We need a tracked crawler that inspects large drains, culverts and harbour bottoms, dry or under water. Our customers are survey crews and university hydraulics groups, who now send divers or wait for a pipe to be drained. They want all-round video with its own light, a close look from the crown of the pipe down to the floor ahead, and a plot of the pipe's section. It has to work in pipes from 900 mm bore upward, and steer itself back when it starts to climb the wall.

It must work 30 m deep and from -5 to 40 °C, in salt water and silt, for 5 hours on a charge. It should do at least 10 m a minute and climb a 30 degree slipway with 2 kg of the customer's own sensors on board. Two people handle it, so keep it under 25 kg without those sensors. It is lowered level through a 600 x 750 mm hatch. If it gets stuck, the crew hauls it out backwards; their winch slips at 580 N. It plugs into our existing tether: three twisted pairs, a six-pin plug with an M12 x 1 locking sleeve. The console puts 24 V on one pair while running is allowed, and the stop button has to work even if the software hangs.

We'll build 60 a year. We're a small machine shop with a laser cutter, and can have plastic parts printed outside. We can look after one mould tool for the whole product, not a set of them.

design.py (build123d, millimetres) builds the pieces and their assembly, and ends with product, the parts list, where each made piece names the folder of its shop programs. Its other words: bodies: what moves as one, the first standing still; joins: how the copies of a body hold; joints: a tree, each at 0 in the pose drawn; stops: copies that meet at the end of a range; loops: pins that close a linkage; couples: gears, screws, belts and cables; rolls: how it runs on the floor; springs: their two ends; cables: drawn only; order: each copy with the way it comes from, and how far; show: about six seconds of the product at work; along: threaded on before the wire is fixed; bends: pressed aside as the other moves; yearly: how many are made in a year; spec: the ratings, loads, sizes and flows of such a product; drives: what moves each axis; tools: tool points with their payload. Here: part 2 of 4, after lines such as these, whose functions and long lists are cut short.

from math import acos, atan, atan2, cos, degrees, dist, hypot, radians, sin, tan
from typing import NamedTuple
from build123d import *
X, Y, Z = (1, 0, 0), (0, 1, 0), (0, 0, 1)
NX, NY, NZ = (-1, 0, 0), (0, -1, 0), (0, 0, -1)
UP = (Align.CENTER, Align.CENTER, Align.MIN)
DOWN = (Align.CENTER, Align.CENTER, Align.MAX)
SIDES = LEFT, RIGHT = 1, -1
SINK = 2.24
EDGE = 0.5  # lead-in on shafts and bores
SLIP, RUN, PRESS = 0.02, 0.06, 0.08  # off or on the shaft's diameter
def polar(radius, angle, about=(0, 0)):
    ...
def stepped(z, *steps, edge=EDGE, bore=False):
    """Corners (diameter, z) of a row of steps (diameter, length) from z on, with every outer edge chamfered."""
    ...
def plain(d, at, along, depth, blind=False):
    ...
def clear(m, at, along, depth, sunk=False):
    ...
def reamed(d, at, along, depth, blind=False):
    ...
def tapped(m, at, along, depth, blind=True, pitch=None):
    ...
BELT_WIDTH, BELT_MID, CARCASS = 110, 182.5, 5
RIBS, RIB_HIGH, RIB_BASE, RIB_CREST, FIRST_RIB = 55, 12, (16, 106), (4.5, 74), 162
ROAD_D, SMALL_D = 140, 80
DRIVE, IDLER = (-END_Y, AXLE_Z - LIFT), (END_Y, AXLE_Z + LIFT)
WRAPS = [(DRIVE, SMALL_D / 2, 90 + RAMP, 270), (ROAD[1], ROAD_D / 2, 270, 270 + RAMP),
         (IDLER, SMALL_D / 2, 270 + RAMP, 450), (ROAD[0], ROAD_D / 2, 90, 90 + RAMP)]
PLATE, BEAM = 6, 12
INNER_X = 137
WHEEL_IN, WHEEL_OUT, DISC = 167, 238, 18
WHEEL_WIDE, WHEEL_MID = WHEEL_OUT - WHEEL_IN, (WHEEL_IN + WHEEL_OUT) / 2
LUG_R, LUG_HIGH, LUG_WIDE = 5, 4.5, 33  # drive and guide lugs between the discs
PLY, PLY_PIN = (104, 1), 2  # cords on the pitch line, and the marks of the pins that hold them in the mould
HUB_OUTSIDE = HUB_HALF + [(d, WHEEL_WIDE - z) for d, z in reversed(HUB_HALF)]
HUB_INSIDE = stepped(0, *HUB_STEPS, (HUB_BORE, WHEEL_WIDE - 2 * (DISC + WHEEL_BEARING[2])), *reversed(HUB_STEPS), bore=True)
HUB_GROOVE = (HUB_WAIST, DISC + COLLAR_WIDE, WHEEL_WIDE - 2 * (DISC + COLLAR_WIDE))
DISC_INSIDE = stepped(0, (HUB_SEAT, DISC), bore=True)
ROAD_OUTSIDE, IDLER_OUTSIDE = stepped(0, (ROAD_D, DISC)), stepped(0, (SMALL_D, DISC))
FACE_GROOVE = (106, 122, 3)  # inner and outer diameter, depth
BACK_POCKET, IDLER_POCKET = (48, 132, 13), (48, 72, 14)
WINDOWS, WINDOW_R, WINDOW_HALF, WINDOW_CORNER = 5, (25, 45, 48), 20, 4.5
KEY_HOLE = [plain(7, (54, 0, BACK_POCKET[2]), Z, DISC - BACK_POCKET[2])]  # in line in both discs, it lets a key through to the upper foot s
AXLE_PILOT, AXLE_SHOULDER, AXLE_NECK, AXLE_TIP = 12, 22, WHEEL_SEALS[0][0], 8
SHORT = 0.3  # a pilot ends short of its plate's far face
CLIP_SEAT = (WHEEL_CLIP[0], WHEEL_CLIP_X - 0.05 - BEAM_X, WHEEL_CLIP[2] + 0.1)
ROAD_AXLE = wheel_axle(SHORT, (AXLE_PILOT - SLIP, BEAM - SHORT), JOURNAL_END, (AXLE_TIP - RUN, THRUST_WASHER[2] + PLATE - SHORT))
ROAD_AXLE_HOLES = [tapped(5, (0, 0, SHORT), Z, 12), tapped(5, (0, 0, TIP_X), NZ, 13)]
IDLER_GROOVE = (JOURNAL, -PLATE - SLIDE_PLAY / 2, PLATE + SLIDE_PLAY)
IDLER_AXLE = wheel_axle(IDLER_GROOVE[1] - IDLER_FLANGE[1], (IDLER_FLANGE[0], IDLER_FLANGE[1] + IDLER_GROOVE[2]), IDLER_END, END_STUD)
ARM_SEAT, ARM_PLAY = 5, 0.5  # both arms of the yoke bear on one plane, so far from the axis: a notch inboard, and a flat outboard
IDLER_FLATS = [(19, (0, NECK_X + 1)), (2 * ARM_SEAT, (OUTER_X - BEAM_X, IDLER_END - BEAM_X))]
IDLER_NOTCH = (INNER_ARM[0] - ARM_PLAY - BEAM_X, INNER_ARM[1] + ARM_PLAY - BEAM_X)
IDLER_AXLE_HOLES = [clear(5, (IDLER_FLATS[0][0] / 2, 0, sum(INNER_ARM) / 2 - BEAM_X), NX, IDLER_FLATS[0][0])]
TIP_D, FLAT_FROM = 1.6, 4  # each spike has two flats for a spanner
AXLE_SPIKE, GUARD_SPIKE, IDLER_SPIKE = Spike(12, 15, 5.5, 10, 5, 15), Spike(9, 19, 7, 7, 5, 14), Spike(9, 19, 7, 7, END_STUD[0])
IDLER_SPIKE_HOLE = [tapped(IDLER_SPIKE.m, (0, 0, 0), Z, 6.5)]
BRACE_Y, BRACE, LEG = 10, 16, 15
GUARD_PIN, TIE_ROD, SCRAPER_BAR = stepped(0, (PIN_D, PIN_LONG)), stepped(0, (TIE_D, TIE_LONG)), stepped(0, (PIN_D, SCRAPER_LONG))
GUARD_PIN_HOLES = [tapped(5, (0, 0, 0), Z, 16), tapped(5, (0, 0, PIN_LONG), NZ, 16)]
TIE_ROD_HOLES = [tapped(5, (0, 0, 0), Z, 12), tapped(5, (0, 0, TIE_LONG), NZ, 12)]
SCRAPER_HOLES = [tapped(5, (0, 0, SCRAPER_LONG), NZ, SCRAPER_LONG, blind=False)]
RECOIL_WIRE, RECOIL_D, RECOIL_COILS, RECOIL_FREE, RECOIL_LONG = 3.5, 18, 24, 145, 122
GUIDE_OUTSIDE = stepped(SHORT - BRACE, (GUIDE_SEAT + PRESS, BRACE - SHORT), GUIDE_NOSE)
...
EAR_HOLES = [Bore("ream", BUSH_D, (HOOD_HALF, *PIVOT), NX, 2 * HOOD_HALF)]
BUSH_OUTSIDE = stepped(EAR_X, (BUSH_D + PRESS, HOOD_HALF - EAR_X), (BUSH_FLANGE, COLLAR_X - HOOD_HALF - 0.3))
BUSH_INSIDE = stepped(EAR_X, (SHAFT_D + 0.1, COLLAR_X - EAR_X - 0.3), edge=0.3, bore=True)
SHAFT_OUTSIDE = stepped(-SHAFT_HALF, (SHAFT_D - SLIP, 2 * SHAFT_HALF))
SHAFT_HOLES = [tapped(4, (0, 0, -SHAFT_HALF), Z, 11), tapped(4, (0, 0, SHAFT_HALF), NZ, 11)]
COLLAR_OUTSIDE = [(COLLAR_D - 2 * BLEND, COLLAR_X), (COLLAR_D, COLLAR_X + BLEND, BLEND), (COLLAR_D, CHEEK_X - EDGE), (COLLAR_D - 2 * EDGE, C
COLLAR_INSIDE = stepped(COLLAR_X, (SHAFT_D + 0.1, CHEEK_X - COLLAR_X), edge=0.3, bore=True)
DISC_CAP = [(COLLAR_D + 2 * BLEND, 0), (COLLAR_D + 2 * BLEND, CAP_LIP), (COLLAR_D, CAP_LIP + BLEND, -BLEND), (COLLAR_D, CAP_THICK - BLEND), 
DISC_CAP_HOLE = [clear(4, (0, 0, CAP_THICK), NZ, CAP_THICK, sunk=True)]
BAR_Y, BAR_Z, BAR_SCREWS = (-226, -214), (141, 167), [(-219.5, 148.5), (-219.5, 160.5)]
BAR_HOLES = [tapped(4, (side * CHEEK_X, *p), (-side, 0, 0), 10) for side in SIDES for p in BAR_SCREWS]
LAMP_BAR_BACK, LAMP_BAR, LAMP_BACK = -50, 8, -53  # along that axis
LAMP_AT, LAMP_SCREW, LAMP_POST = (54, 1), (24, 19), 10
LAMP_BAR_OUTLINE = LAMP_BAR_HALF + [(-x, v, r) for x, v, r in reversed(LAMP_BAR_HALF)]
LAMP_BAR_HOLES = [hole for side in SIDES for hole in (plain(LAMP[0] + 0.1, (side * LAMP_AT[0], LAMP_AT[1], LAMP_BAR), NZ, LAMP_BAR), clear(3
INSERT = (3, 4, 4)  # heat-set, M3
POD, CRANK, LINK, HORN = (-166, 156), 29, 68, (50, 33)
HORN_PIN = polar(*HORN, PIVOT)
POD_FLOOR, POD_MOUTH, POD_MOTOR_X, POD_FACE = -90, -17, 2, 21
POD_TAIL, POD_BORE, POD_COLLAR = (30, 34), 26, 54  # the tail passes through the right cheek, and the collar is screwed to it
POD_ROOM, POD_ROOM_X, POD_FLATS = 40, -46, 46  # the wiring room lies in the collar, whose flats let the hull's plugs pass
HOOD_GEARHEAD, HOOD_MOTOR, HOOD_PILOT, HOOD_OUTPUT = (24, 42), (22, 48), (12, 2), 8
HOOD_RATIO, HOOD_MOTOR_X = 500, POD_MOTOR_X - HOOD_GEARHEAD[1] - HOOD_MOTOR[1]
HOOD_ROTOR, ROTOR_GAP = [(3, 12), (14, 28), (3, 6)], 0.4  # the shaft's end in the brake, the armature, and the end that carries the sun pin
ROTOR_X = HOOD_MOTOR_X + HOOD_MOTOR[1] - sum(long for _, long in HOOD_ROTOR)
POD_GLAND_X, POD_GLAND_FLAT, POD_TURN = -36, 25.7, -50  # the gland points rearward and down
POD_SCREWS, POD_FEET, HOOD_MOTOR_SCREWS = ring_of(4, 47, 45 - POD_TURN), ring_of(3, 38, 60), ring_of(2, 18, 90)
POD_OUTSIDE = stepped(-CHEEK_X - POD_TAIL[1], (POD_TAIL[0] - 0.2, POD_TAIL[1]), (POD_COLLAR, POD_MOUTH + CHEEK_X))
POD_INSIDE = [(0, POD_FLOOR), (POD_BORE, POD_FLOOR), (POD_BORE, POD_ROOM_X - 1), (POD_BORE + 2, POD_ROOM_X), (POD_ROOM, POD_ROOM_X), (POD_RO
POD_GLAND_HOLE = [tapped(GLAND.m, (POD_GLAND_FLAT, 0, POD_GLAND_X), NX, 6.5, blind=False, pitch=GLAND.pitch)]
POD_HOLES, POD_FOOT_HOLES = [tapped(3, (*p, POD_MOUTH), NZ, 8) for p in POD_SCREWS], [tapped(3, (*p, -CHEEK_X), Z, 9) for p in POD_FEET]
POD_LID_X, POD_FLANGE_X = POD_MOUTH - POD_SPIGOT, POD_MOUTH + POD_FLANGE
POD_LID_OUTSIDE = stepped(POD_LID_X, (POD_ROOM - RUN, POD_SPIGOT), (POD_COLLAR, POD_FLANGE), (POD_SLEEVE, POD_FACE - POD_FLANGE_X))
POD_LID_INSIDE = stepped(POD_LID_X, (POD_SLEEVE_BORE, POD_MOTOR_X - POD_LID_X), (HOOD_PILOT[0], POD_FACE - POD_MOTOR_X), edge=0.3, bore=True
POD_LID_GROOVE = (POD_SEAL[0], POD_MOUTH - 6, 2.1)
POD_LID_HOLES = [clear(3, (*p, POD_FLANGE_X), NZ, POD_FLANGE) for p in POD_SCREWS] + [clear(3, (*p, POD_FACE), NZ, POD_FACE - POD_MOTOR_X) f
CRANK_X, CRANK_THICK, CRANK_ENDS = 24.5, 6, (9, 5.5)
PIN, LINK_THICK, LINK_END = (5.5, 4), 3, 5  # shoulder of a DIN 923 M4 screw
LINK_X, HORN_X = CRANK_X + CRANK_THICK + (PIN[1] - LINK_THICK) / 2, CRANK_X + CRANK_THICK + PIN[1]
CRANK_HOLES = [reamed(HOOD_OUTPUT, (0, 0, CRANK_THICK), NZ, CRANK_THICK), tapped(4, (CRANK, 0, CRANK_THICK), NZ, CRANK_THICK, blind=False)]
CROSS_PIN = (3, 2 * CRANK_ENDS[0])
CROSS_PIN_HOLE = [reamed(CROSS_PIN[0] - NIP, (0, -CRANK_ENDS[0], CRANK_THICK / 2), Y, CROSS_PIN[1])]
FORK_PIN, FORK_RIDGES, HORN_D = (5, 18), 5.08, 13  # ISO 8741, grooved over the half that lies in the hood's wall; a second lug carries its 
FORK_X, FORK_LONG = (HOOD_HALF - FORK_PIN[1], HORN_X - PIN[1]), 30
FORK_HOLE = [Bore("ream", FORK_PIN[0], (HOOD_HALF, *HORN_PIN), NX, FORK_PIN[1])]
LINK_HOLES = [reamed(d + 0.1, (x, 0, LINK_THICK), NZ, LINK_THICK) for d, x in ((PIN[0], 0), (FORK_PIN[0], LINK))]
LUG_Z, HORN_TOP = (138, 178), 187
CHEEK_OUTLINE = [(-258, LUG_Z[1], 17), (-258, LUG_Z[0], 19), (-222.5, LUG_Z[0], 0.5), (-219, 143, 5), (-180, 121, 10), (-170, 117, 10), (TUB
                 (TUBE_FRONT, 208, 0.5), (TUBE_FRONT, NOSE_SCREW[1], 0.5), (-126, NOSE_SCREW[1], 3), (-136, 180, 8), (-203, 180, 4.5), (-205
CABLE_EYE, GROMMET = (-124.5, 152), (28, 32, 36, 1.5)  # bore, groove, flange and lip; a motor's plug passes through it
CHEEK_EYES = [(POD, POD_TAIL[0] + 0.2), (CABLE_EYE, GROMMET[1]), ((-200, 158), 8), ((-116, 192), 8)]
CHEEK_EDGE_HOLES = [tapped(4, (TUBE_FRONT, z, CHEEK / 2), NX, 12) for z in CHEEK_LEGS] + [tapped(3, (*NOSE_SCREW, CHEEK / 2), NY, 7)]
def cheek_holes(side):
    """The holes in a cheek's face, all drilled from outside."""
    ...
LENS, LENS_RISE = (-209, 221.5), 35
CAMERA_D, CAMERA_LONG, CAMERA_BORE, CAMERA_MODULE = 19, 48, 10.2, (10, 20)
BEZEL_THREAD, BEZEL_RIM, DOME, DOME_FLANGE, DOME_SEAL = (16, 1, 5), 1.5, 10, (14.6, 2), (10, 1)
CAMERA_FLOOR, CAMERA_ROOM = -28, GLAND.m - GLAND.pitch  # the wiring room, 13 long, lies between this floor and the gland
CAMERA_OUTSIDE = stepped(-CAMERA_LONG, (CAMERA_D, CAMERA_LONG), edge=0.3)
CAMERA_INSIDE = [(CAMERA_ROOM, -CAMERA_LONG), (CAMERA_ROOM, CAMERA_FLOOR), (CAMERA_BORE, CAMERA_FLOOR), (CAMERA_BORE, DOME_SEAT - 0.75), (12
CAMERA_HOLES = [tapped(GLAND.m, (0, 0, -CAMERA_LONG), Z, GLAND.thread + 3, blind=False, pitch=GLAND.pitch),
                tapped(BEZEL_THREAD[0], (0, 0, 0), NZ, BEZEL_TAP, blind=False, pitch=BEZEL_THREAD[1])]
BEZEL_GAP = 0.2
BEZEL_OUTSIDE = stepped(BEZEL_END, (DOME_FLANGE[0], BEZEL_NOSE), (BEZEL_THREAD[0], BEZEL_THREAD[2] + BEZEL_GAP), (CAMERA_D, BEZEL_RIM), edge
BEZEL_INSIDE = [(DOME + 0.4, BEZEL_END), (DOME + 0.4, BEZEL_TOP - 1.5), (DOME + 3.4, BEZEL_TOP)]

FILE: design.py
BEZEL_RELIEF = (BEZEL_THREAD[0] - 1.5, BEZEL_GAP - 1.5, 1.5)
BEZEL_NOTCH = (2, BEZEL_THREAD[0] / 2)  # width, and reach toward the axis, of two notches for a pin spanner
CAMERA_BOSS, CAMERA_GRIP = 31, (-26, -8)
CAMERA_FLATS = (17, sum(CAMERA_GRIP) / 2 + 1.6)  # for a spanner; the set screw bears on one and against its end, and so sets the view upright and the lens's depth

# ---------------------------------------------------------------- Electronics
BATTERY, BATTERY_CORNER, BATTERY_Z, BATTERY_Y = (74, 56, 135), 9, HULL_Z - 14, -50
TRAY_WALL, TRAY_PLAY, TRAY_HALF, TRAY_END, POST = 2, 0.3, 46, 88, 10
TRAY_TOP = BATTERY_Z + BATTERY[1] / 2 + TRAY_PLAY + TRAY_WALL
BOARD_Z, BOARD = TRAY_TOP + 5, 1.6
MOTOR_BOARD, CONTROL_BOARD = (45, 58), (92, 80)
MOTOR_BOARD_AT, CONTROL_BOARD_AT = [(side * 23.5, -23) for side in SIDES], (0, 48)
MOTOR_BOARD_HOLES = [(-18.5, 25), (18.5, 25), (18.5, -25), (-18.5, -25)]
CONTROL_BOARD_HOLES = [(-42, 36), (42, 36), (42, -36), (-42, -36)]
MOTOR_PLUGS = {"motor": (0, -22), "hall": (18, 7), "power": (-10, 23), "signal": (4.5, 24)}
CONTROL_PLUGS = {"left power": (27, -23), "left signal": (23, -34), "right power": (-27, -23), "right signal": (-23, -34), "hood motor": (0, -34), "head lamps": (39, -14), "tail lamp": (39, -4),
                 "payload": (39, 6), "stop": (39, 27), "leak": (-39, -20), "computer": (-39, 2), "sonar": (39, 16), "battery": (-26, 32), "switch": (2, 32)}
BOARD_HOLE, PILOT = 2.7, (1.8, 5.5)  # the pilots are blind, so that no screw can meet the battery
MODULE, MODULE_X, MODULE_AT = (65, 30, 6), 44.5, (20, HULL_Z - 8)
MODULE_HOLES = [(u * 58 / 2, v * 23 / 2) for u in SIDES for v in SIDES]
FINGER_NOTCH = (22, 20)  # in both sides of the sleeve, to grip the battery by
PAD, PAD_Z = (56, 26, 16.4), HULL_Z - 26  # foam 25 thick, as it lies squeezed against the battery


# ================================================================ Sketches and features that the pieces share
def section(outside, inside=()):
    """Half section of a turned piece from corners (diameter, z); a third number makes the way to that corner an arc of that radius, hollow if it is negative."""
    corners = list(outside) + list(reversed(inside))
    if not inside or inside[-1][1] < outside[-1][1] - 1e-6:
        corners.insert(len(outside), (0, outside[-1][1]))
    if not inside or inside[0][1] > outside[0][1] + 1e-6:
        corners.append((0, outside[0][1]))
    with BuildSketch(Plane.XZ, mode=Mode.PRIVATE) as half:
        with BuildLine():
            for a, b in zip(corners, corners[1:] + corners[:1]):
                ends = (a[0] / 2, a[1]), (b[0] / 2, b[1])
                if dist(*ends) > 1e-6:
                    RadiusArc(*ends, -b[2]) if len(b) > 2 else Line(*ends)
        make_face()
    return half.sketch


def outline(corners):
    """A flat face from corners (u, v, radius)."""
    points, bends = [Vector(u, v) for u, v, _ in corners], []
    for before, at, after, (_, _, radius) in zip(points[-1:] + points, points, points[1:] + points[:1], corners):
        back, on = (before - at).normalized(), (after - at).normalized()
        reach = radius / tan(acos(back.dot(on)) / 2)
        bends.append((at + back * reach, at + on * reach, -back))
    with BuildSketch(mode=Mode.PRIVATE) as flat:
        with BuildLine():
            for (start, end, heading), following in zip(bends, bends[1:] + bends[:1]):
                if start != end:
                    TangentArc(start, end, tangent=heading)
                if end != following[0]:
                    Line(end, following[0])
        make_face()
    return flat.sketch


def groove(d, z, wide):
    revolve(section([(ROAD_D + 10, z), (ROAD_D + 10, z + wide)], [(d, z), (d, z + wide)]), Axis.Z, mode=Mode.SUBTRACT)


def drill(holes):
    for hole in holes:
        steps = [(hole.sink + 1, -0.5), (hole.d, (hole.sink - hole.d) / 2)] if hole.sink else [(hole.d, 0)]
        steps += [(hole.d, hole.depth)]
        if hole.kind == "tap" and hole.blind:
            steps += [(hole.d - hole.pitch, hole.depth), (hole.d - hole.pitch, hole.drilled)]
        add(Plane(hole.at, z_dir=hole.along) * Solid.revolve(section(steps).face(), 360, Axis.Z), mode=Mode.SUBTRACT)


def rod(d, start, end, mode=Mode.ADD):
    with Locations(Plane(start, z_dir=Vector(end) - Vector(start))):
        Cylinder(d / 2, dist(start, end), align=UP, mode=mode)


def flats(across, zs, turn=0):
    """Two flats for a spanner, square to x or so far turned."""
    with Locations(Pos(0, 0, sum(zs) / 2)):
        with PolarLocations(across, 2, turn):
            Box(across, 2 * across, zs[1] - zs[0], mode=Mode.SUBTRACT)


def block(xs, ys, zs, mode=Mode.ADD):
    with Locations([(sum(xs) / 2, sum(ys) / 2, sum(zs) / 2)]):
        Box(abs(xs[1] - xs[0]), abs(ys[1] - ys[0]), abs(zs[1] - zs[0]), mode=mode)


# ================================================================ Tracks
def belt_face(offset):
    """All that lies within a line so far outside the wheels' rims."""
    with BuildSketch(mode=Mode.PRIVATE) as face:
        with BuildLine():
            arcs = [ThreePointArc(*[polar(radius + offset, a, centre) for a in (first, (first + last) / 2, last)]) for centre, radius, first, last in WRAPS]
            for a, b in zip(arcs, arcs[1:] + arcs[:1]):
                Line(a @ 1, b @ 0)
        make_face()
    return face.sketch


def belt_stations():
    """A plane on the belt's inner face at each rib, evenly spaced along the cords, with z outward and y across."""
    runs = []
    for (centre, radius, first, last), (other, far, _, _) in zip(WRAPS, WRAPS[1:] + WRAPS[:1]):
        leave, meet = polar(radius, last, centre), polar(far, last, other)
        runs.append(((radius + CARCASS / 2) * radians(last - first), lambda f, c=centre, r=radius, a=first, b=last: (polar(r, a + f * (b - a), c), a + f * (b - a))))
        runs.append((dist(leave, meet), lambda f, p=leave, q=meet, b=last: ((p[0] + f * (q[0] - p[0]), p[1] + f * (q[1] - p[1])), b)))
    length, planes = sum(long for long, _ in runs), []
    for k in range(RIBS):
        s = ((SMALL_D + CARCASS) / 2 * radians(FIRST_RIB - WRAPS[0][2]) + k * length / RIBS) % length
        for long, place in runs:
            if 0 <= s < long:
                at, angle = place(s / long)
                planes.append(Plane((*at, 0), x_dir=(*polar(1, angle + 90), 0), z_dir=(*polar(1, angle), 0)))
            s -= long
    return planes


def cord_ply():
    with BuildPart() as ply:
        extrude(belt_face((CARCASS + PLY[1]) / 2) - belt_face((CARCASS - PLY[1]) / 2), PLY[0] / 2, both=True)
    return ply.part


def make_belt(side):
    root = 1
    with BuildPart(mode=Mode.PRIVATE) as rib:
        with BuildSketch(Plane.XY.offset(CARCASS - root)):
            Rectangle(*[base + (base - crest) * root / RIB_HIGH for base, crest in zip(RIB_BASE, RIB_CREST)])
        with BuildSketch(Plane.XY.offset(CARCASS + RIB_HIGH)):
            Rectangle(*RIB_CREST)
        loft()
    with BuildPart(mode=Mode.PRIVATE) as lug:
        with Locations((0, WHEEL_MID - BELT_MID, LUG_R - LUG_HIGH)):
            Cylinder(LUG_R, LUG_WIDE, rotation=(90, 0, 0))
        split(bisect_by=Plane.XY.offset(root), keep=Keep.BOTTOM)
    with BuildPart() as belt:
        extrude(belt_face(CARCASS) - belt_face(0), BELT_WIDTH / 2, both=True)
        with Locations(*belt_stations()):
            add([rib.part, lug.part])
        add(cord_ply(), mode=Mode.SUBTRACT)
        for at in [polar(radius + CARCASS / 2, (first + last) / 2, centre) for centre, radius, first, last in WRAPS]:
            for way in SIDES:
                rod(PLY_PIN, (*at, way * PLY[0] / 2), (*at, way * BELT_WIDTH / 2), Mode.SUBTRACT)
        if side == RIGHT:
            mirror(about=Plane.XY, mode=Mode.REPLACE)
    return belt.part


def make_left_belt():
    return make_belt(LEFT)


def make_right_belt():
    return make_belt(RIGHT)


def wheel_window():
    return outline([(*polar(WINDOW_R[k], way * WINDOW_HALF), WINDOW_CORNER) for k, way in ((0, -1), (1, -1), (2, 0), (1, 1), (0, 1))])


def make_road_wheel_disc():
    with BuildPart() as disc:
        revolve(section(ROAD_OUTSIDE, DISC_INSIDE), Axis.Z)
        for (inner, outer, deep), z in ((FACE_GROOVE, DISC - FACE_GROOVE[2]), (BACK_POCKET, 0)):
            with BuildSketch(Plane.XY.offset(z)):
                Circle(outer / 2)
                Circle(inner / 2, mode=Mode.SUBTRACT)
            extrude(amount=deep, mode=Mode.SUBTRACT)
        with BuildSketch():
            with PolarLocations(0, WINDOWS):
                add(wheel_window())
        extrude(amount=DISC, mode=Mode.SUBTRACT)
        drill(KEY_HOLE)
    return disc.part


def make_idler_disc():
    with BuildPart() as disc:
        revolve(section(IDLER_OUTSIDE, DISC_INSIDE), Axis.Z)
        with BuildSketch():
            Circle(IDLER_POCKET[1] / 2)
            Circle(IDLER_POCKET[0] / 2, mode=Mode.SUBTRACT)
        extrude(amount=IDLER_POCKET[2], mode=Mode.SUBTRACT)
    return disc.part


def make_wheel_hub():
    with BuildPart() as hub:
        revolve(section(HUB_OUTSIDE, HUB_INSIDE), Axis.Z)
        groove(*HUB_GROOVE)
    return hub.part


def make_road_axle():
    with BuildPart() as axle:
        revolve(section(ROAD_AXLE), Axis.Z)
        groove(*CLIP_SEAT)
        drill(ROAD_AXLE_HOLES)
    return axle.part


def make_idler_axle():
    with BuildPart() as axle:
        revolve(section(IDLER_AXLE), Axis.Z)
        groove(*CLIP_SEAT)
        groove(*IDLER_GROOVE)
        for across, zs in IDLER_FLATS:
            flats(across, zs)
        block((-AXLE_SHOULDER, -ARM_SEAT), (-AXLE_SHOULDER, AXLE_SHOULDER), IDLER_NOTCH, Mode.SUBTRACT)
        drill(IDLER_AXLE_HOLES)
    return axle.part


def yoke_face():
    with BuildSketch(mode=Mode.PRIVATE) as face:
        add(outline(YOKE_OUTLINE))
        with Locations((WHEEL_MID, NUT_Y + NUT_WINDOW[1] / 2)):
            RectangleRounded(*NUT_WINDOW, 0.3, mode=Mode.SUBTRACT)
    return face.sketch


def make_idler_yoke():
    with BuildPart() as yoke:
        extrude(yoke_face(), YOKE, dir=Z)
        drill(YOKE_HOLES)
    return yoke.part


def make_recoil_spring():
    with BuildPart() as spring:
        Cylinder(RECOIL_D / 2, RECOIL_LONG, align=UP)
        Hole(RECOIL_D / 2 - RECOIL_WIRE)
    return spring.part


def make_draw_screw_guide():
    with BuildPart() as guide:
        revolve(section(GUIDE_OUTSIDE, GUIDE_INSIDE), Axis.Z)
    return guide.part


def make_spike(spike):
    with BuildPart() as point:
        revolve(section(spike.outline), Axis.Z)
        flats(spike.across, (FLAT_FROM, spike.long))
        if spike.stud:
            groove(*spike.relief)
        else:
            drill(IDLER_SPIKE_HOLE)
    return point.part


def make_axle_spike():
    return make_spike(AXLE_SPIKE)


def make_guard_spike():
    return make_spike(GUARD_SPIKE)


def make_idler_spike():
    return make_spike(IDLER_SPIKE)


def make_roller_axle():
    with BuildPart() as axle:
        revolve(section(ROLLER_AXLE), Axis.Z)
        drill(GUARD_PIN_HOLES)
    return axle.part


def make_bogie_roller():
    with BuildPart() as roller:
        revolve(section(ROLLER_OUTSIDE, ROLLER_INSIDE), Axis.Z)
        groove(*ROLLER_GROOVE)
    return roller.part


def make_guard_pin():
    with BuildPart() as pin:
        revolve(section(GUARD_PIN), Axis.Z)
        drill(GUARD_PIN_HOLES)
    return pin.part


def make_tie_rod():
    with BuildPart() as tie:
        revolve(section(TIE_ROD), Axis.Z)
        drill(TIE_ROD_HOLES)
    return tie.part


def make_scraper():
    with BuildPart() as scraper:
        revolve(section(SCRAPER_BAR), Axis.Z)
        drill(SCRAPER_HOLES)
    return scraper.part


def inner_plate_face():
    with BuildSketch(mode=Mode.PRIVATE) as face:
        add(outline(INNER_OUTLINE))
        for y, z, radius in INNER_BUMPS:
            with Locations((y, z)):
                Circle(radius)
        with Locations(REAR_EYELET):
            Circle(EYELET / 2, mode=Mode.SUBTRACT)
        with Locations(*INNER_WINDOWS):
            SlotOverall(*INNER_WINDOW, mode=Mode.SUBTRACT)
    return face.sketch


def make_inner_plate(side):
    with BuildPart() as plate:
        extrude(inner_plate_face(), PLATE, dir=Z)
        drill(inner_holes(side))
    return plate.part


def make_left_inner_plate():
    return make_inner_plate(LEFT)


def make_right_inner_plate():
    return make_inner_plate(RIGHT)


def beam_face():
    with BuildSketch(mode=Mode.PRIVATE) as face:
        add(outline(BEAM_OUTLINE))
        with Locations(DRIVE):
            Circle(HUB_D / 2)
        with Locations(*BEAM_EYES):
            Circle(BEAM_EYE / 2, mode=Mode.SUBTRACT)
    return face.sketch


def make_track_beam():
    with BuildPart() as beam:
        extrude(beam_face(), BEAM, dir=Z)
        drill([reamed(SPIGOT, (*DRIVE, BEAM), NZ, BEAM)] + BEAM_HOLES)
    return beam.part


def outer_plate_face():
    with BuildSketch(mode=Mode.PRIVATE) as face:
        add(outline(OUTER_OUTLINE))
        with Locations(OUTER_EYE[0]):
            Circle(OUTER_EYE[1] / 2, mode=Mode.SUBTRACT)
    return face.sketch


def make_outer_plate():
    with BuildPart() as plate:
        extrude(outer_plate_face(), PLATE, dir=Z)
        drill(OUTER_HOLES)
    return plate.part


def oval(half_long, half_high, end):
    """Two long arcs that run into two round ends."""
    big = ((half_long - end) ** 2 + half_high ** 2 - end ** 2) / (2 * (half_high - end))
    u, v = polar(end, degrees(atan2(big - half_high, half_long - end)), (half_long - end, 0))
    with BuildSketch(mode=Mode.PRIVATE) as face:
        with BuildLine():
            for way in SIDES:
                ThreePointArc((way * u, -way * v), (way * half_long, 0), (way * u, way * v))
                ThreePointArc((way * u, way * v), (0, way * half_high), (-way * u, way * v))
        make_face()
    return face.sketch


def make_axle_cover():
    with BuildPart() as cover:
        extrude(oval(*OVAL), PLATE, dir=Z)
        chamfer(cover.edges().group_by(Axis.Z)[-1], 1)
        for k, field in enumerate(OVAL_FIELDS, 1):
            extrude(Plane.XY.offset(PLATE) * oval(*field), k * OVAL_STEP, dir=NZ, mode=Mode.SUBTRACT)
        drill(OVAL_HOLES)
    return cover.part


def make_track_brace():
    with BuildPart() as brace:
        extrude(outline(BRACE_OUTLINE), BRACE, dir=Z)
        drill(BRACE_SEAT + BRACE_HOLES)
    return brace.part


def make_hoop_block():
    with BuildPart() as anchor:
        extrude(outline(BLOCK_OUTLINE), BLOCK[2], dir=Z)
        drill(BLOCK_HOLES + BLOCK_EDGE_HOLES)
    return anchor.part


def hoop_face():
    with BuildSketch(mode=Mode.PRIVATE) as face:
        add(outline(HOOP_OUTLINE))
        with Locations((0, HOOP_EYE[1])):
            Circle(HOOP_EYE[0] / 2, mode=Mode.SUBTRACT)
    return face.sketch


def make_stern_hoop():
    with BuildPart() as hoop:
        extrude(hoop_face(), HOOP, dir=Z)
        drill(HOOP_HOLES)
    return hoop.part


# ================================================================ Hub drives
def make_hub_cap():
    with BuildPart() as cap:
        revolve(section(HUB_CAP_OUTSIDE, HUB_CAP_INSIDE), Axis.Z)
        with BuildSketch(Plane.XY.offset(HUB_RING)):
            Circle(HUB_MOAT[0] / 2)
            Circle(HUB_BOSS / 2, mode=Mode.SUBTRACT)
        extrude(amount=HUB_MOAT[1], mode=Mode.SUBTRACT)
        with Locations(*[(*p, HUB_SEAT_X) for p in HUB_SCREWS]):
            Cylinder(HUB_SPOT / 2, HUB_SEAT_X - HUB_RING, align=DOWN, mode=Mode.SUBTRACT)
        rod(MOTOR_GLAND.seat, (GLAND_FLAT, 0, GLAND_X), (HUB_D, 0, GLAND_X), Mode.SUBTRACT)
        drill(HUB_CAP_HOLES + HUB_GLAND_HOLE)
    return cap.part


def make_drive_spindle():
    with BuildPart() as spindle:
        revolve(section(SPINDLE_OUTSIDE, SPINDLE_INSIDE), Axis.Z)
        groove(*CLIP_GROOVE)
        drill(SPINDLE_FLANGE_HOLES + SPINDLE_END_HOLES)
    return spindle.part

def make_seal_sleeve():
    with BuildPart() as sleeve:
        revolve(section(SLEEVE_OUTSIDE, SLEEVE_INSIDE), Axis.Z)
    return sleeve.part


def backing_face():
    with BuildSketch(mode=Mode.PRIVATE) as face:
        Circle(BACKING[1] / 2)
        Circle(BACKING[0] / 2, mode=Mode.SUBTRACT)
    return face.sketch


def make_seal_backing():
    with BuildPart() as backing:
        extrude(backing_face(), BACKING[2])
    return backing.part


def lug_pocket():
    """The floor of the pocket that faces along x."""
    with BuildSketch(Plane((POCKET_FLOOR, 0, WHEEL_MID), x_dir=Z, z_dir=X), mode=Mode.PRIVATE) as floor:
        RectangleRounded(*LUG_POCKET, POCKET_CORNER)
    return floor.sketch


def make_sprocket_drum():
    with BuildPart() as drum:
        revolve(section(DRUM_OUTSIDE, DRUM_INSIDE), Axis.Z)
        pocket = extrude(lug_pocket(), SMALL_D / 2, dir=X, mode=Mode.PRIVATE)
        with PolarLocations(0, POCKETS):
            add(pocket, mode=Mode.SUBTRACT)
        groove(*SILT_GROOVE)
        drill(DRUM_HOLES)
    return drum.part


def make_drum_scraper():
    with BuildPart() as blade:
        extrude(outline(BLADE_OUTLINE), BLADE, dir=Z)
        drill(BLADE_HOLES)
    return blade.part


def dog_pocket():
    with BuildSketch(mode=Mode.PRIVATE) as face:
        RectangleRounded(*DOG_POCKET[:2], DOG_CORNER - EDGE)
    return face.sketch


def make_sprocket_cap():
    with BuildPart() as cap:
        revolve(section(CAP_OUTSIDE, CAP_INSIDE), Axis.Z)
        groove(*CAP_GROOVE)
        extrude(Plane.XY.offset(DOG_X) * dog_pocket(), DOG_POCKET[2], mode=Mode.SUBTRACT)
        drill(CAP_HOLES)
    return cap.part


def dog_face():
    with BuildSketch(mode=Mode.PRIVATE) as face:
        RectangleRounded(*DOG[:2], DOG_CORNER)
    return face.sketch


def make_drive_dog():
    with BuildPart() as dog:
        extrude(dog_face(), DOG[2])
        drill(DOG_BORE + DOG_HOLES)
        block((0, KEY[1]), (-KEY[0] / 2, KEY[0] / 2), (0, DOG[2]), Mode.SUBTRACT)
    return dog.part


# ================================================================ Pressure hull
def make_hull_tube():
    with BuildPart() as tube:
        revolve(section(TUBE_OUTSIDE, TUBE_INSIDE), Axis.Z)
    return tube.part


def frame_face():
    with BuildSketch(mode=Mode.PRIVATE) as face:
        add(outline(FRAME_OUTLINE))
        with Locations(*FRAME_EYES):
            Circle(FRAME_EYE / 2, mode=Mode.SUBTRACT)
    return face.sketch


def make_cross_frame():
    with BuildPart() as frame:
        extrude(frame_face(), FRAME, dir=Z)
        drill([reamed(TUBE_D, (0, HULL_Z, FRAME), NZ, FRAME)] + FRAME_FACE_HOLES + FRAME_EDGE_HOLES)
    return frame.part


def make_end_cap(holes):
    with BuildPart() as cap:
        revolve(section(LID_OUTSIDE, LID_INSIDE), Axis.Z)
        for seat in LID_GROOVES:
            groove(*seat)
        drill(holes)
    return cap.part


def make_front_cap():
    return make_end_cap(FRONT_LID_HOLES + TRAY_HOLES)


def make_rear_cap():
    return make_end_cap(REAR_LID_HOLES)


def make_electronics_tray():
    """A sleeve for the battery with a deck for the boards; three screws, reached through the sleeve, hold it to the front cap, and it draws out astern."""
    front, lid = BATTERY_Y - TRAY_WALL, TUBE_FRONT - LID_FLOOR
    across = Plane.XZ.offset(-front)
    with BuildPart() as tray:
        with BuildSketch(across):
            with Locations((0, BATTERY_Z)):
                RectangleRounded(*[v + 2 * (TRAY_PLAY + TRAY_WALL) for v in BATTERY[:2]], BATTERY_CORNER + TRAY_PLAY + TRAY_WALL)
            with Locations((0, TRAY_TOP - TRAY_WALL / 2)):
                Rectangle(2 * TRAY_HALF, TRAY_WALL)
        extrude(amount=TRAY_END - front, dir=Y)
        with BuildSketch(Plane.XZ.offset(-TRAY_END)):
            with Locations((0, HULL_Z)):
                Circle(TUBE_BORE / 2 - TRAY_PLAY)
            with Locations((0, HULL_Z - TUBE_BORE / 2)):
                Rectangle(TUBE_BORE, TUBE_BORE - 40, mode=Mode.INTERSECT)
        extrude(amount=WALL)
        for x, z in TRAY_POSTS:
            rod(POST, (x, lid, HULL_Z + z), (x, front, HULL_Z + z))
        boards = [(x + u, y + v) for x, y in MOTOR_BOARD_AT for u, v in MOTOR_BOARD_HOLES] + [(CONTROL_BOARD_AT[0] + u, CONTROL_BOARD_AT[1] + v) for u, v in CONTROL_BOARD_HOLES]
        with Locations(*[(*p, TRAY_TOP) for p in boards]):
            Cylinder(SPOT / 2, BOARD_Z - TRAY_TOP, align=UP)
        modules = [(side, MODULE_AT[0] + u, MODULE_AT[1] + v) for side in SIDES for u, v in MODULE_HOLES]
        for side, y, z in modules:
            rod(SPOT, (side * BATTERY[0] / 2, y, z), (side * MODULE_X, y, z))
        with BuildSketch(Plane.YZ):
            with Locations((TRAY_END, MODULE_AT[1])):
                RectangleRounded(2 * FINGER_NOTCH[0], FINGER_NOTCH[1], 6)
        extrude(amount=TRAY_HALF, both=True, mode=Mode.SUBTRACT)
        with BuildSketch(Plane.XZ.offset(-BATTERY_Y)):
            with Locations((0, BATTERY_Z)):
                RectangleRounded(*[v + 2 * TRAY_PLAY for v in BATTERY[:2]], BATTERY_CORNER + TRAY_PLAY)
        extrude(amount=TRAY_END - BATTERY_Y, dir=Y, mode=Mode.SUBTRACT)
        for x, z in TRAY_POSTS:
            drill([plain(SPOT, (x, BATTERY_Y, HULL_Z + z), NY, BATTERY_Y - lid - 5), clear(3, (x, BATTERY_Y, HULL_Z + z), NY, BATTERY_Y - lid)])
        drill([plain(PILOT[0], (*p, BOARD_Z), NZ, PILOT[1]) for p in boards])
        drill([plain(PILOT[0], (side * MODULE_X, y, z), (-side, 0, 0), PILOT[1]) for side, y, z in modules])
    return tray.part


def make_board(size, holes):
    with BuildPart() as board:
        with BuildSketch():
            RectangleRounded(*size, 2)
            with Locations(*holes):
                Circle(BOARD_HOLE / 2, mode=Mode.SUBTRACT)
        extrude(amount=BOARD)
    return board.part


def make_motor_board():
    return make_board(MOTOR_BOARD, MOTOR_BOARD_HOLES)


def make_control_board():
    return make_board(CONTROL_BOARD, CONTROL_BOARD_HOLES)


# ================================================================ Fairings
def station_wire(station, inset=0, floor=0, keel=None, shift=0):
    """The body's outline at a station, so far inside the skin; floor raises its bottom, and keel gives it a V."""
    place = lambda x, z: (x, station.y + shift + station.lean * (z - station.chine[1]), z)
    chine, waist = (station.chine[0] - inset, station.chine[1] + floor), (station.waist[0] - inset, station.waist[1])
    shoulder = (station.shoulder[0] - 0.8 * inset, station.shoulder[1] - 0.8 * inset)
    left, right = [[place(side * x, z) for x, z in (chine, waist, shoulder)] for side in SIDES]
    bottom = [right[0], *([place(x, keel + floor) for x in (-KEEL_HALF, KEEL_HALF)] if keel else []), left[0]]
    return Wire([*[Edge.make_line(a, b) for a, b in zip(bottom, bottom[1:])], Edge.make_three_point_arc(*left),
                 Edge.make_three_point_arc(left[2], place(0, station.crown - inset), right[2]), Edge.make_three_point_arc(*reversed(right))])


def blended(wire, radius):
    """A section without a keel, with both chines rounded."""
    return wire.fillet_2d(radius, wire.vertices().sort_by(Axis.Z)[:2])


def skin(*wires):
    return Solid.make_loft(list(wires), ruled=True)


def screw_boss(x, y, seat, top):
    """A boss that bears on metal at the height seat, and is run up or down through the skin."""
    return Solid.make_cylinder(BOSS / 2, abs(top - seat), Plane((x, y, min(seat, top))))


def screw_way(x, y, seat, way):
    drill([clear(3, (x, y, seat), (0, 0, way), SEAT), plain(SPOT, (x, y, seat + way * SEAT), (0, 0, way), 20)])


def nose_skin(past):
    """The nose's outside, run on straight so far behind the crease."""
    return skin(blended(station_wire(SNOUT), CHINE_BLEND[0]), *[blended(station_wire(CREASE, shift=by), CHINE_BLEND[1]) for by in (0, past)])


def make_nose_shell():
    with BuildPart() as nose:
        add(nose_skin(RIM))
        add(skin(blended(station_wire(SNOUT, WALL + 1.5, WALL), CHINE_BLEND[0]),
                 *[blended(station_wire(CREASE, WALL + 1, WALL, shift=by), CHINE_BLEND[1] - WALL) for by in (0, RIM)]), mode=Mode.SUBTRACT)
        for side in SIDES:
            with BuildPart(mode=Mode.PRIVATE) as bosses:
                block((side * HATCH, side * (LAMP_POCKET + WALL)), (SNOUT.y, LAMP_WALL + WALL), (LAMP_FLOOR - WALL, CREASE.crown))
                add(screw_boss(side * CHEEK_MID, *NOSE_SCREW, CREASE.crown))
                add(nose_skin(BOSS), mode=Mode.INTERSECT)
            add(bosses.part)
            block((0, side * LAMP_POCKET), (SNOUT.y, LAMP_WALL), (LAMP_FLOOR, CREASE.crown), Mode.SUBTRACT)
            block((0, side * LAMP_WELL[0]), (LAMP_WELL[1], LAMP_WALL), (LAMP_FLOOR - WALL, LAMP_FLOOR), Mode.SUBTRACT)
            slot = (side * (CHEEK_X - SEAM), side * (CHEEK_OUT + SEAM))
            block(slot, (SNOUT.y, CREASE.y), (LUG_Z[0] - SEAM, HORN_TOP + SEAM), Mode.SUBTRACT)
            for end, zs in zip(CHEEK_SLOT, ((CHINE_Z, PIVOT[1]), (PIVOT[1], LAMP_FLOOR))):
                block(slot, (SNOUT.y, end), zs, Mode.SUBTRACT)
            screw_way(side * CHEEK_MID, *NOSE_SCREW, 1)
        block((-CHEEK_X, CHEEK_X), (SNOUT.y, BAR_Y[1] + SEAM), (BAR_Z[0] - SEAM, BAR_Z[1] + SEAM), Mode.SUBTRACT)
        block((-HATCH, HATCH), (SNOUT.y, TUBE_FRONT), (PIVOT[1], APEX[1]), Mode.SUBTRACT)
    return nose.part


def make_deck_shell():
    outside = skin(station_wire(CREASE, shift=RIM + SEAM), station_wire(STERN))
    with BuildPart() as deck:
        add(outside)
        add(skin(station_wire(CREASE, WALL, -1, shift=RIM + SEAM), station_wire(STERN, WALL, -1)), mode=Mode.SUBTRACT)
        for side in SIDES:
            for y in FRAME_Y:
                add(screw_boss(side * DECK_SCREW[0], y, DECK_SCREW[1], CREASE.crown) & outside)
                screw_way(side * DECK_SCREW[0], y, DECK_SCREW[1], 1)
                block((side * 100, side * INNER_X), (y - FRAME / 2 - 1, y + FRAME / 2 + 1), (CHINE_Z, FOOT_Z[1] + 1), Mode.SUBTRACT)
        for y in FRAME_Y:
            block((-PAD_HALF - 0.5, PAD_HALF + 0.5), (y - FRAME / 2 - 0.5, y + FRAME / 2 + 0.5), (DECK_SCREW[1], LUG_TOP), Mode.SUBTRACT)
        with BuildSketch(Plane.YZ):
            with Locations((sum(MOTOR_PORT[:2]) / 2, CHINE_Z)):
                RectangleRounded(MOTOR_PORT[1] - MOTOR_PORT[0], 2 * (MOTOR_PORT[2] - CHINE_Z), 6)
        extrude(amount=INNER_X, both=True, mode=Mode.SUBTRACT)
    return deck.part


def make_belly_pan():
    def rim(z, inset=0):
        return Wire.make_polygon([(side * (s.chine[0] - inset), y, z) for side, s, y in ((1, CREASE, CREASE.y + inset), (1, STERN, STERN.y), (-1, STERN, STERN.y), (-1, CREASE, CREASE.y + inset))])

    def keel(rise=0):
        return Wire.make_polygon([(KEEL_HALF, KEEL_FRONT[0], KEEL_FRONT[1] + rise), (KEEL_HALF, STERN.y, KEEL_REAR + rise), (-KEEL_HALF, STERN.y, KEEL_REAR + rise), (-KEEL_HALF, KEEL_FRONT[0], KEEL_FRONT[1] + rise)])

    outside = skin(keel(), rim(CHINE_Z), rim(CHINE_Z + SKIRT))
    with BuildPart() as belly:
        add(outside)
        add(skin(keel(WALL), rim(CHINE_Z + SKIRT - 1, BELLY_LAND), rim(CHINE_Z + SKIRT + 1, BELLY_LAND)), mode=Mode.SUBTRACT)
        for side in SIDES:
            for y in FRAME_Y:
                add(screw_boss(side * BELLY_SCREW_X, y, FOOT_Z[0], KEEL_FRONT[1]) & outside)
                screw_way(side * BELLY_SCREW_X, y, FOOT_Z[0], -1)
        drill([plain(8, (0, y, CHINE_Z), NZ, 30) for y in (KEEL_FRONT[0] + 8, 0, 70)])  # drains
    return belly.part


def camera_seat(place):
    """Cuts a boss with a bore for a camera housing, and a hole from below for the insert of its set screw."""
    with Locations(place * Pos(0, 0, CAMERA_GRIP[0])):
        Cylinder(CAMERA_D / 2 + 0.15, CAMERA_LONG * 3, mode=Mode.SUBTRACT)
    with Locations(place * Location(Plane((0, 0, sum(CAMERA_GRIP) / 2), z_dir=NY))):
        Cylinder(2, CAMERA_BOSS / 2 + 1, align=UP, mode=Mode.SUBTRACT)


FRONT_EYE = Location(Plane((0, *LENS), x_dir=X, z_dir=(0, *polar(1, 180 - LENS_RISE))))
LAMP_POSTS = [FRONT_EYE * Pos(side * LAMP_SCREW[0], LAMP_SCREW[1], LAMP_BAR_BACK + LAMP_BAR) for side in SIDES]
REAR_EYE = Location(Plane((TAIL_CAMERA[0], TRANSOM.y + 4, TAIL_CAMERA[1]), x_dir=NX, z_dir=Y))


def make_tail_shell():
    outside = skin(station_wire(STERN, keel=KEEL_REAR, shift=SEAM), station_wire(TRANSOM, keel=KEEL_TRANSOM))
    with BuildPart() as tail:
        add(outside)
        add(skin(station_wire(STERN, WALL + 0.4, WALL, KEEL_REAR, SEAM), station_wire(TRANSOM, WALL - 1, WALL - 1, KEEL_TRANSOM, -TRANSOM_WALL)), mode=Mode.SUBTRACT)
        for x, z in [(side * x, z) for side in SIDES for x, z in TAIL_SCREWS]:
            add(Solid.make_cylinder(POST / 2, TRANSOM.y - TUBE_REAR, Plane((x, TUBE_REAR, z), z_dir=Y)) & outside)
            rod(POST, (x, TUBE_REAR, z), (x, STERN.y + 1, z))
            drill([clear(3, (x, TUBE_REAR, z), Y, SEAT), plain(SPOT, (x, TUBE_REAR + SEAT, z), Y, TRANSOM.y - TUBE_REAR)])
        add(Solid.make_cylinder(CAMERA_BOSS / 2, -CAMERA_GRIP[0], Plane(REAR_EYE).offset(CAMERA_GRIP[0])) & outside)
        camera_seat(REAR_EYE)
        add(Solid.make_cylinder(LAMP[0] / 2 + WALL, LAMP[0], Plane((TAIL_LAMP[0], TRANSOM.y, TAIL_LAMP[1]), z_dir=NY)) & outside)
        drill([plain(LAMP[0] + 0.2, (TAIL_LAMP[0], TRANSOM.y, TAIL_LAMP[1]), NY, LAMP[1])])
        drill([plain(d, (x, TRANSOM.y, z), NY, TRANSOM_WALL + 1) for d, (x, z) in ((SONAR + 1, (0, HULL_Z)), (PANEL_HOLE, TAIL_SOCKET), (PANEL_HOLE, TAIL_SWITCH))])
        drill([plain(6, (TAIL_CAMERA[0], TRANSOM.y + 4 + sum(CAMERA_GRIP) / 2, CHINE_Z), Z, 30)])  # for the set screw's key, and to drain
    return tail.part


# ================================================================ Nose and hood
def cheek_face():
    with BuildSketch(mode=Mode.PRIVATE) as face:
        add(outline(CHEEK_OUTLINE))
        for at, d in CHEEK_EYES:
            with Locations(at):
                Circle(d / 2, mode=Mode.SUBTRACT)
    return face.sketch


def make_nose_cheek(side):
    with BuildPart() as cheek:
        extrude(cheek_face(), CHEEK, dir=Z)
        drill(cheek_holes(side) + CHEEK_EDGE_HOLES)
    return cheek.part


def make_left_cheek():
    return make_nose_cheek(LEFT)


def make_right_cheek():
    return make_nose_cheek(RIGHT)


def nose_bar_face():
    return outline([(-CHEEK_X, BAR_Y[0], 0), (CHEEK_X, BAR_Y[0], 0), (CHEEK_X, BAR_Y[1], 0), (-CHEEK_X, BAR_Y[1], 0)])


def make_nose_bar():
    with BuildPart() as bar:
        extrude(Plane.XY.offset(BAR_Z[0]) * nose_bar_face(), BAR_Z[1] - BAR_Z[0], dir=Z)
        drill(BAR_HOLES)
    return bar.part


def facet(a, b, c, sink=0):
    """The plane through three corners of the hood, facing out and up."""
    normal = (Vector(b) - Vector(a)).cross(Vector(c) - Vector(a)).normalized()
    return Plane(a, z_dir=normal if normal.Z > 0 else -normal).offset(-sink)


def make_hood():
    knee, top, apex, edge_knee, edge_top = (0, *RIDGE_KNEE), (0, *RIDGE_TOP), (0, *APEX), (HOOD_HALF, *EDGE_KNEE), (HOOD_HALF, *EDGE_TOP)
    facets = [(knee, edge_knee, (0, *BEAK)), (knee, edge_knee, top), (top, edge_top, apex), (apex, edge_top, (0, *HOOD_REAR))]
    with BuildPart(mode=Mode.PRIVATE) as room:
        block((-1, HOOD_HALF - HOOD_WALL), (PIVOT[0] + EAR_R - 4, HOOD_REAR[0] + 1), (ARCH_Z - HOOD_WALL, APEX[1]))
        for corners in facets[1:]:
            split(bisect_by=facet(*corners, HOOD_WALL), keep=Keep.BOTTOM)
    with BuildPart() as hood:
        extrude(Plane.YZ * outline(HOOD_SIDE), HOOD_HALF, dir=X)
        for corners in facets:
            split(bisect_by=facet(*corners), keep=Keep.BOTTOM)
        add(room.part, mode=Mode.SUBTRACT)
        with BuildSketch(Plane.XZ.offset(-PIVOT[0])):
            with Locations((0, ARCH_Z - 25)):
                RectangleRounded(2 * EAR_X, 50, 10)
        extrude(amount=40, both=True, mode=Mode.SUBTRACT)
        add(skin(*[Wire.make_polygon([(x, *p) for p in corners]) for x, corners in ((HOOD_HALF, WING_ROOT), (WING_TIP_X, WING_TIP))]))
        root, tip = map(Vector, BROW)
        along = (tip - root).normalized()
        rod(BROW_EYE[0], tuple(tip - along * BROW_EYE[1]), tuple(tip))
        rod(BROW_D + 0.2, tuple(root), tuple(tip + along), Mode.SUBTRACT)
        block((0, REST[0] / 2), (HOOD_REAR[0] - REST[1], HOOD_REAR[0]), (CREASE.crown + REST_GAP, HOOD_REAR[1] - HOOD_WALL / 2))
        mirror(about=Plane.YZ)
        drill(EAR_HOLES)
        rod(HORN_D, (HORN_X, *HORN_PIN), (HOOD_HALF, *HORN_PIN))  # this boss and the lug beside it fork the link
        with BuildPart(mode=Mode.PRIVATE) as boss:
            with Locations(FRONT_EYE * Pos(0, 0, CAMERA_GRIP[0])):
                Cylinder(CAMERA_BOSS / 2, CAMERA_LONG, align=UP)
            with BuildSketch(Plane.YZ.offset(FORK_X[0])):
                with Locations(polar(FORK_LONG / 2, 90 + HOOD_SLOPE, HORN_PIN)):
                    SlotCenterToCenter(FORK_LONG, HORN_D, rotation=90 + HOOD_SLOPE)
            extrude(amount=FORK_X[1] - FORK_X[0])
            with Locations(*LAMP_POSTS):
                Cylinder(LAMP_POST / 2, CAMERA_LONG, align=UP)
            for corners in (facets[1], [(-x, y, z) for x, y, z in facets[1]]):
                split(bisect_by=facet(*corners, 1), keep=Keep.BOTTOM)
        add(boss.part)
        camera_seat(FRONT_EYE)
        with Locations(*LAMP_POSTS):
            Cylinder(INSERT[1] / 2, INSERT[2] + 2, align=UP, mode=Mode.SUBTRACT)
        drill(FORK_HOLE)
    return hood.part


def make_lamp_bar():
    with BuildPart() as bar:
        extrude(outline(LAMP_BAR_OUTLINE), LAMP_BAR, dir=Z)
        drill(LAMP_BAR_HOLES)
    return bar.part


def make_brow_rail():
    with BuildPart() as rail:
        Cylinder(BROW_D / 2, round(dist(*BROW)), align=UP)
    return rail.part


def make_cross_shaft():
    with BuildPart() as shaft:
        revolve(section(SHAFT_OUTSIDE), Axis.Z)
        drill(SHAFT_HOLES)
    return shaft.part


def make_shaft_collar():
    with BuildPart() as collar:
        revolve(section(COLLAR_OUTSIDE, COLLAR_INSIDE), Axis.Z)
    return collar.part


def make_disc_cap():
    with BuildPart() as cap:
        revolve(section(DISC_CAP), Axis.Z)
        drill(DISC_CAP_HOLE)
    return cap.part


def make_hood_bush():
    with BuildPart() as bush:
        revolve(section(BUSH_OUTSIDE, BUSH_INSIDE), Axis.Z)
    return bush.part


def make_pod_housing():
    with BuildPart() as pod:
        revolve(section(POD_OUTSIDE, POD_INSIDE), Axis.Z)
        rod(GLAND.seat, (POD_GLAND_FLAT, 0, POD_GLAND_X), (POD_COLLAR, 0, POD_GLAND_X), Mode.SUBTRACT)
        flats(POD_FLATS, (-CHEEK_X, POD_MOUTH), -POD_TURN)
        drill(POD_GLAND_HOLE + POD_HOLES + POD_FOOT_HOLES)
    return pod.part


def make_pod_lid():
    with BuildPart() as lid:
        revolve(section(POD_LID_OUTSIDE, POD_LID_INSIDE), Axis.Z)
        groove(*POD_LID_GROOVE)
        flats(POD_FLATS, (POD_MOUTH, POD_FLANGE_X), -POD_TURN)
        drill(POD_LID_HOLES)
    return lid.part


def crank_face():
    lean = degrees(acos((CRANK_ENDS[0] - CRANK_ENDS[1]) / CRANK))
    with BuildSketch(mode=Mode.PRIVATE) as face:
        with BuildLine():
            hub, end = CenterArc((0, 0), CRANK_ENDS[0], lean, 360 - 2 * lean), CenterArc((CRANK, 0), CRANK_ENDS[1], -lean, 2 * lean)
            Line(hub @ 1, end @ 0)
            Line(end @ 1, hub @ 0)
        make_face()
    return face.sketch


def make_hood_crank():
    with BuildPart() as crank:
        extrude(crank_face(), CRANK_THICK, dir=Z)
        drill(CRANK_HOLES + CROSS_PIN_HOLE)
    return crank.part


def link_face():
    with BuildSketch(mode=Mode.PRIVATE) as face:
        with Locations((LINK / 2, 0)):
            SlotCenterToCenter(LINK, 2 * LINK_END)
    return face.sketch


def make_hood_link():
    with BuildPart() as link:
        extrude(link_face(), LINK_THICK, dir=Z)
        drill(LINK_HOLES)
    return link.part

def make_camera_housing():
    with BuildPart() as housing:
        revolve(section(CAMERA_OUTSIDE, CAMERA_INSIDE), Axis.Z)
        flats(CAMERA_FLATS[0], (-CAMERA_LONG, CAMERA_FLATS[1]), 90)
        drill(CAMERA_HOLES)
    return housing.part


def make_lens_bezel():
    with BuildPart() as bezel:
        revolve(section(BEZEL_OUTSIDE, BEZEL_INSIDE), Axis.Z)
        groove(*BEZEL_RELIEF)
        with BuildSketch(Plane.XY.offset(BEZEL_GAP)):
            with PolarLocations(BEZEL_NOTCH[1] + BEZEL_NOTCH[0], 2):
                SlotOverall(2 * BEZEL_NOTCH[0], BEZEL_NOTCH[0])
        extrude(amount=BEZEL_RIM, mode=Mode.SUBTRACT)
    return bezel.part


# ================================================================ Standard parts and bought units
HEADS = {3: (5.5, 2.5), 4: (7, 3), 5: (8.5, 4)}  # ISO 4762: head, key


def hexagon(across, z, high, mode=Mode.ADD):
    with BuildSketch(Plane.XY.offset(z), mode=Mode.PRIVATE) as six:
        RegularPolygon(across / 2, 6, major_radius=False)
    extrude(six.sketch, high, dir=Z, mode=mode)


def cap_screw(m, long):
    with BuildPart() as screw:
        revolve(section([(m, -long), (m, 0), (HEADS[m][0], 0), (HEADS[m][0], m)]), Axis.Z)
        hexagon(HEADS[m][1], 0.45 * m, m, Mode.SUBTRACT)
    return screw.part


def hexagon_screw(m, long, across, high):
    with BuildPart() as screw:
        revolve(section(stepped(-long, (m, long), (across, high), edge=0.6)), Axis.Z)
        hexagon(across, 0.8, high - 1.6)
    return screw.part


def sunk_screw(m, long):
    with BuildPart() as screw:
        revolve(section([(m, -long), (m, (m - SINK * m) / 2), (SINK * m, 0)]), Axis.Z)
        hexagon(0.6 * m, -0.44 * m, m, Mode.SUBTRACT)
    return screw.part


def round_head_screw(m, long, head, high):
    with BuildPart() as screw:
        revolve(section([(m, -long), (m, 0), (head, 0), (head, 0.3 * high), (0.55 * head, high)]), Axis.Z)
        hexagon(0.6 * m, 0.3 * high, m, Mode.SUBTRACT)
    return screw.part


def set_screw(m, long):
    with BuildPart() as screw:
        revolve(section(stepped(-long, (m, long), edge=0.3)), Axis.Z)
        hexagon(m / 2, -m / 2, m, Mode.SUBTRACT)
    return screw.part


def ring(bore, d, high, z=0):
    with BuildPart() as plain_ring:
        revolve(section([(d, z), (d, z + high)], [(bore, z), (bore, z + high)] if bore else ()), Axis.Z)
    return plain_ring.part


def retaining_ring(bore, d, thick):
    with BuildPart() as open_ring:
        add(ring(bore, d, thick))
        block((0, d), (-1.5, 1.5), (0, thick), Mode.SUBTRACT)
    return open_ring.part


def lock_nut(m, across, high):
    with BuildPart() as nut:
        hexagon(across, 0, 0.75 * high)
        Cylinder(across / 2 - 0.5, high, align=UP)
        Hole(m / 2)
    return nut.part


def o_ring(bore, cord):
    with BuildPart() as seal:
        Torus((bore + cord) / 2, cord / 2)
    return seal.part


def inner_ring(bore, d, wide):
    with BuildPart() as inner:
        revolve(section([(bore + 0.32 * (d - bore), z) for z in (0, wide)], stepped(0, (bore, wide), edge=0.3, bore=True)), Axis.Z)
    return inner.part


def outer_ring(bore, d, wide):
    shield, race = bore + 0.32 * (d - bore) + 0.1, d - 0.32 * (d - bore)
    with BuildPart() as outer:
        revolve(section(stepped(0, (d, wide), edge=0.3), [(race, 0), (race, 0.3), (shield, 0.3), (shield, wide - 0.3), (race, wide - 0.3), (race, wide)]), Axis.Z)
    return outer.part


def drum_bearing(ball=4):
    """Inner ring with its raceway, and outer ring with its row of balls."""
    rings = []
    for plain_ring, radius, mode in ((inner_ring, ball / 2 + 0.05, Mode.SUBTRACT), (outer_ring, ball / 2, Mode.ADD)):
        with BuildPart() as race:
            add(plain_ring(*DRUM_BEARING))
            with Locations((0, 0, DRUM_BEARING[2] / 2)):
                Torus(sum(DRUM_BEARING[:2]) / 4, radius, mode=mode)
        rings.append(race.part)
    return rings


def lip_seal(shaft, d, wide):
    with BuildPart() as seal:
        revolve(section([(d, 0), (d, wide)], [(shaft + 1.5, 0), (shaft, wide / 4), (shaft, 3 * wide / 4), (shaft + 1.5, wide)]), Axis.Z)
    return seal.part


def cable_gland(size):
    neck, dome = 0.8 * size.across, size.across - 0.2
    with BuildPart() as gland:
        revolve(section([(size.m, -size.thread), (size.m, 0), (neck, 0), (neck, 5.5), (dome, 5.5), (dome, size.high - 5), (neck, size.high)]), Axis.Z)
        hexagon(size.across, 0, 3.5)
        hexagon(size.across, 5.5, size.high - 11.5)
        Hole(size.bore / 2)
    return gland.part


def bulkhead_socket(size):
    with BuildPart() as socket:
        revolve(section(stepped(-LID_WEB, (size.stud, LID_WEB), (size.nose, size.nose_end), edge=0.3)), Axis.Z)
        hexagon(size.across, 0, size.flange)
    return socket.part


def cable_plug(size, end=None):
    """Mated, with its locking sleeve screwed home on the socket's nose; the large one is an elbow, and a short one a blanking cap."""
    start, end = size.flange + 1, end or size.end
    with BuildPart() as plug:
        revolve(section(stepped(start, (size.d, end - start), edge=0.6), [(size.nose, start), (size.nose, size.nose_end), (0, size.nose_end)]), Axis.Z)
        if size == LARGE:
            rod(ELBOW[0], (0, 0, ELBOW[1]), (ELBOW[2], 0, ELBOW[1]))
    return plug.part


def grooved_pin():
    with BuildPart() as pin:
        revolve(section(stepped(-FORK_PIN[1], (FORK_PIN[0], HORN_X - FORK_X[0]), (FORK_RIDGES, HOOD_HALF - HORN_X), edge=0.3)), Axis.Z)
    return pin.part


def rubber_grommet():
    bore, waist, flange, lip = GROMMET
    with BuildPart() as grommet:
        revolve(section(stepped(-lip, (flange, lip), (waist, CHEEK), (flange, lip)), stepped(-lip, (bore, CHEEK + 2 * lip), edge=1, bore=True)), Axis.Z)
    return grommet.part


def vent_plug():
    with BuildPart() as plug:
        Cylinder(SMALL.stud / 2, GLAND.thread, align=DOWN)
        hexagon(14, 0, 8)
    return plug.part


def shoulder_screw(long):
    """DIN 923 M4; the origin is where its shoulder seats."""
    with BuildPart() as screw:
        revolve(section([(4, -5), (4, 0), (PIN[0], 0), (PIN[0], long), (8.5, long), (8.5, long + 2.4)]), Axis.Z)
        with Locations((0, 0, long + 2.4)):
            Box(9, 1.2, 2.4, mode=Mode.SUBTRACT)
    return screw.part


def crimp_plug(size):
    """Mated; the rib on one side keys it."""
    with BuildPart() as plug:
        with Locations((0, 0, size.wall)):
            Box(size.wide - 2 * size.wall, size.thick - 2 * size.wall, size.top - size.wall, align=UP)
        block((-size.wall, size.wall), (0, -size.thick / 2), (size.high / 2, size.top))
    return plug.part


def shrouded_header(size):
    with BuildPart() as header:
        Box(size.wide, size.thick, size.high, align=UP)
        add(crimp_plug(size), mode=Mode.SUBTRACT)
    return header.part


def beside_motor(size, d, z):
    """Where a header lies on a motor of this diameter: opposite the gland, and facing round the wiring room."""
    return Location(Plane((EDGE - (d + size.thick) / 2, -size.top / 2, z), x_dir=Z, z_dir=Y))


TRACK_HEADER_AT, HOOD_HEADER_AT = beside_motor(TRACK_HEADER, BRAKE[0], GLAND_X - 1), beside_motor(HOOD_HEADER, HOOD_GEARHEAD[0], POD_GLAND_X)
CAMERA_HEADER_AT = Location(Plane((0, 0, CAMERA_FLOOR), x_dir=X, z_dir=NZ))
TRACK_MOTOR_HOLES = [tapped(4, (*p, MOTOR_X), NZ, 8, blind=False) for p in MOTOR_SCREWS]
HOOD_MOTOR_HOLES = [tapped(3, (*p, POD_MOTOR_X), NZ, 7, blind=False) for p in HOOD_MOTOR_SCREWS]


def track_gearmotor():
    with BuildPart() as motor:
        revolve(section(stepped(MOTOR_X - GEARHEAD[1] - MOTOR[1] - BRAKE[1], BRAKE, MOTOR, GEARHEAD, (MOTOR_PILOT[0] - SLIP, MOTOR_PILOT[1]), edge=0.3)), Axis.Z)
        add(TRACK_HEADER_AT * shrouded_header(TRACK_HEADER))
        drill(TRACK_MOTOR_HOLES + [plain(OUTPUT + RUN, (0, 0, MOTOR_X + MOTOR_PILOT[1]), NZ, 20)])
    return motor.part


def track_output():
    with BuildPart() as shaft:
        revolve(section(stepped(MOTOR_X + MOTOR_PILOT[1] - 20, (OUTPUT - SLIP, OUTPUT_END - MOTOR_X - MOTOR_PILOT[1] + 20))), Axis.Z)
        block((0, KEY[1] - 0.3), (-KEY[0] / 2 + 0.01, KEY[0] / 2 - 0.01), (DOG_X - 3, OUTPUT_END - 1))
    return shaft.part


def hood_gearmotor():
    with BuildPart() as motor:
        revolve(section(stepped(HOOD_MOTOR_X, HOOD_MOTOR, HOOD_GEARHEAD, (HOOD_PILOT[0] - SLIP, HOOD_PILOT[1]), edge=0.3)), Axis.Z)
        add(HOOD_HEADER_AT * shrouded_header(HOOD_HEADER))
        drill(HOOD_MOTOR_HOLES)
        tail, armature, nose = HOOD_ROTOR
        room = [(tail[0] + RUN, tail[1]), (armature[0] + 2 * ROTOR_GAP, armature[1] + 2 * ROTOR_GAP), (nose[0] + RUN, nose[1] - ROTOR_GAP), (HOOD_OUTPUT + RUN, HOOD_GEARHEAD[1] + HOOD_PILOT[1])]
        revolve(section(stepped(ROTOR_X - ROTOR_GAP, *room, edge=0)), Axis.Z, mode=Mode.SUBTRACT)
    return motor.part


def hood_rotor():
    with BuildPart() as rotor:
        revolve(section(stepped(ROTOR_X, *HOOD_ROTOR, edge=0.3)), Axis.Z)
    return rotor.part


def hood_output():
    start = POD_MOTOR_X - HOOD_GEARHEAD[1] + ROTOR_GAP
    with BuildPart() as shaft:
        revolve(section(stepped(start, (HOOD_OUTPUT - SLIP, CRANK_X + CRANK_THICK - SHORT - start), edge=0.3)), Axis.Z)
        drill([plain(CROSS_PIN[0], (0, -HOOD_OUTPUT, CRANK_X + CRANK_THICK / 2), Y, 2 * HOOD_OUTPUT)])
    return shaft.part
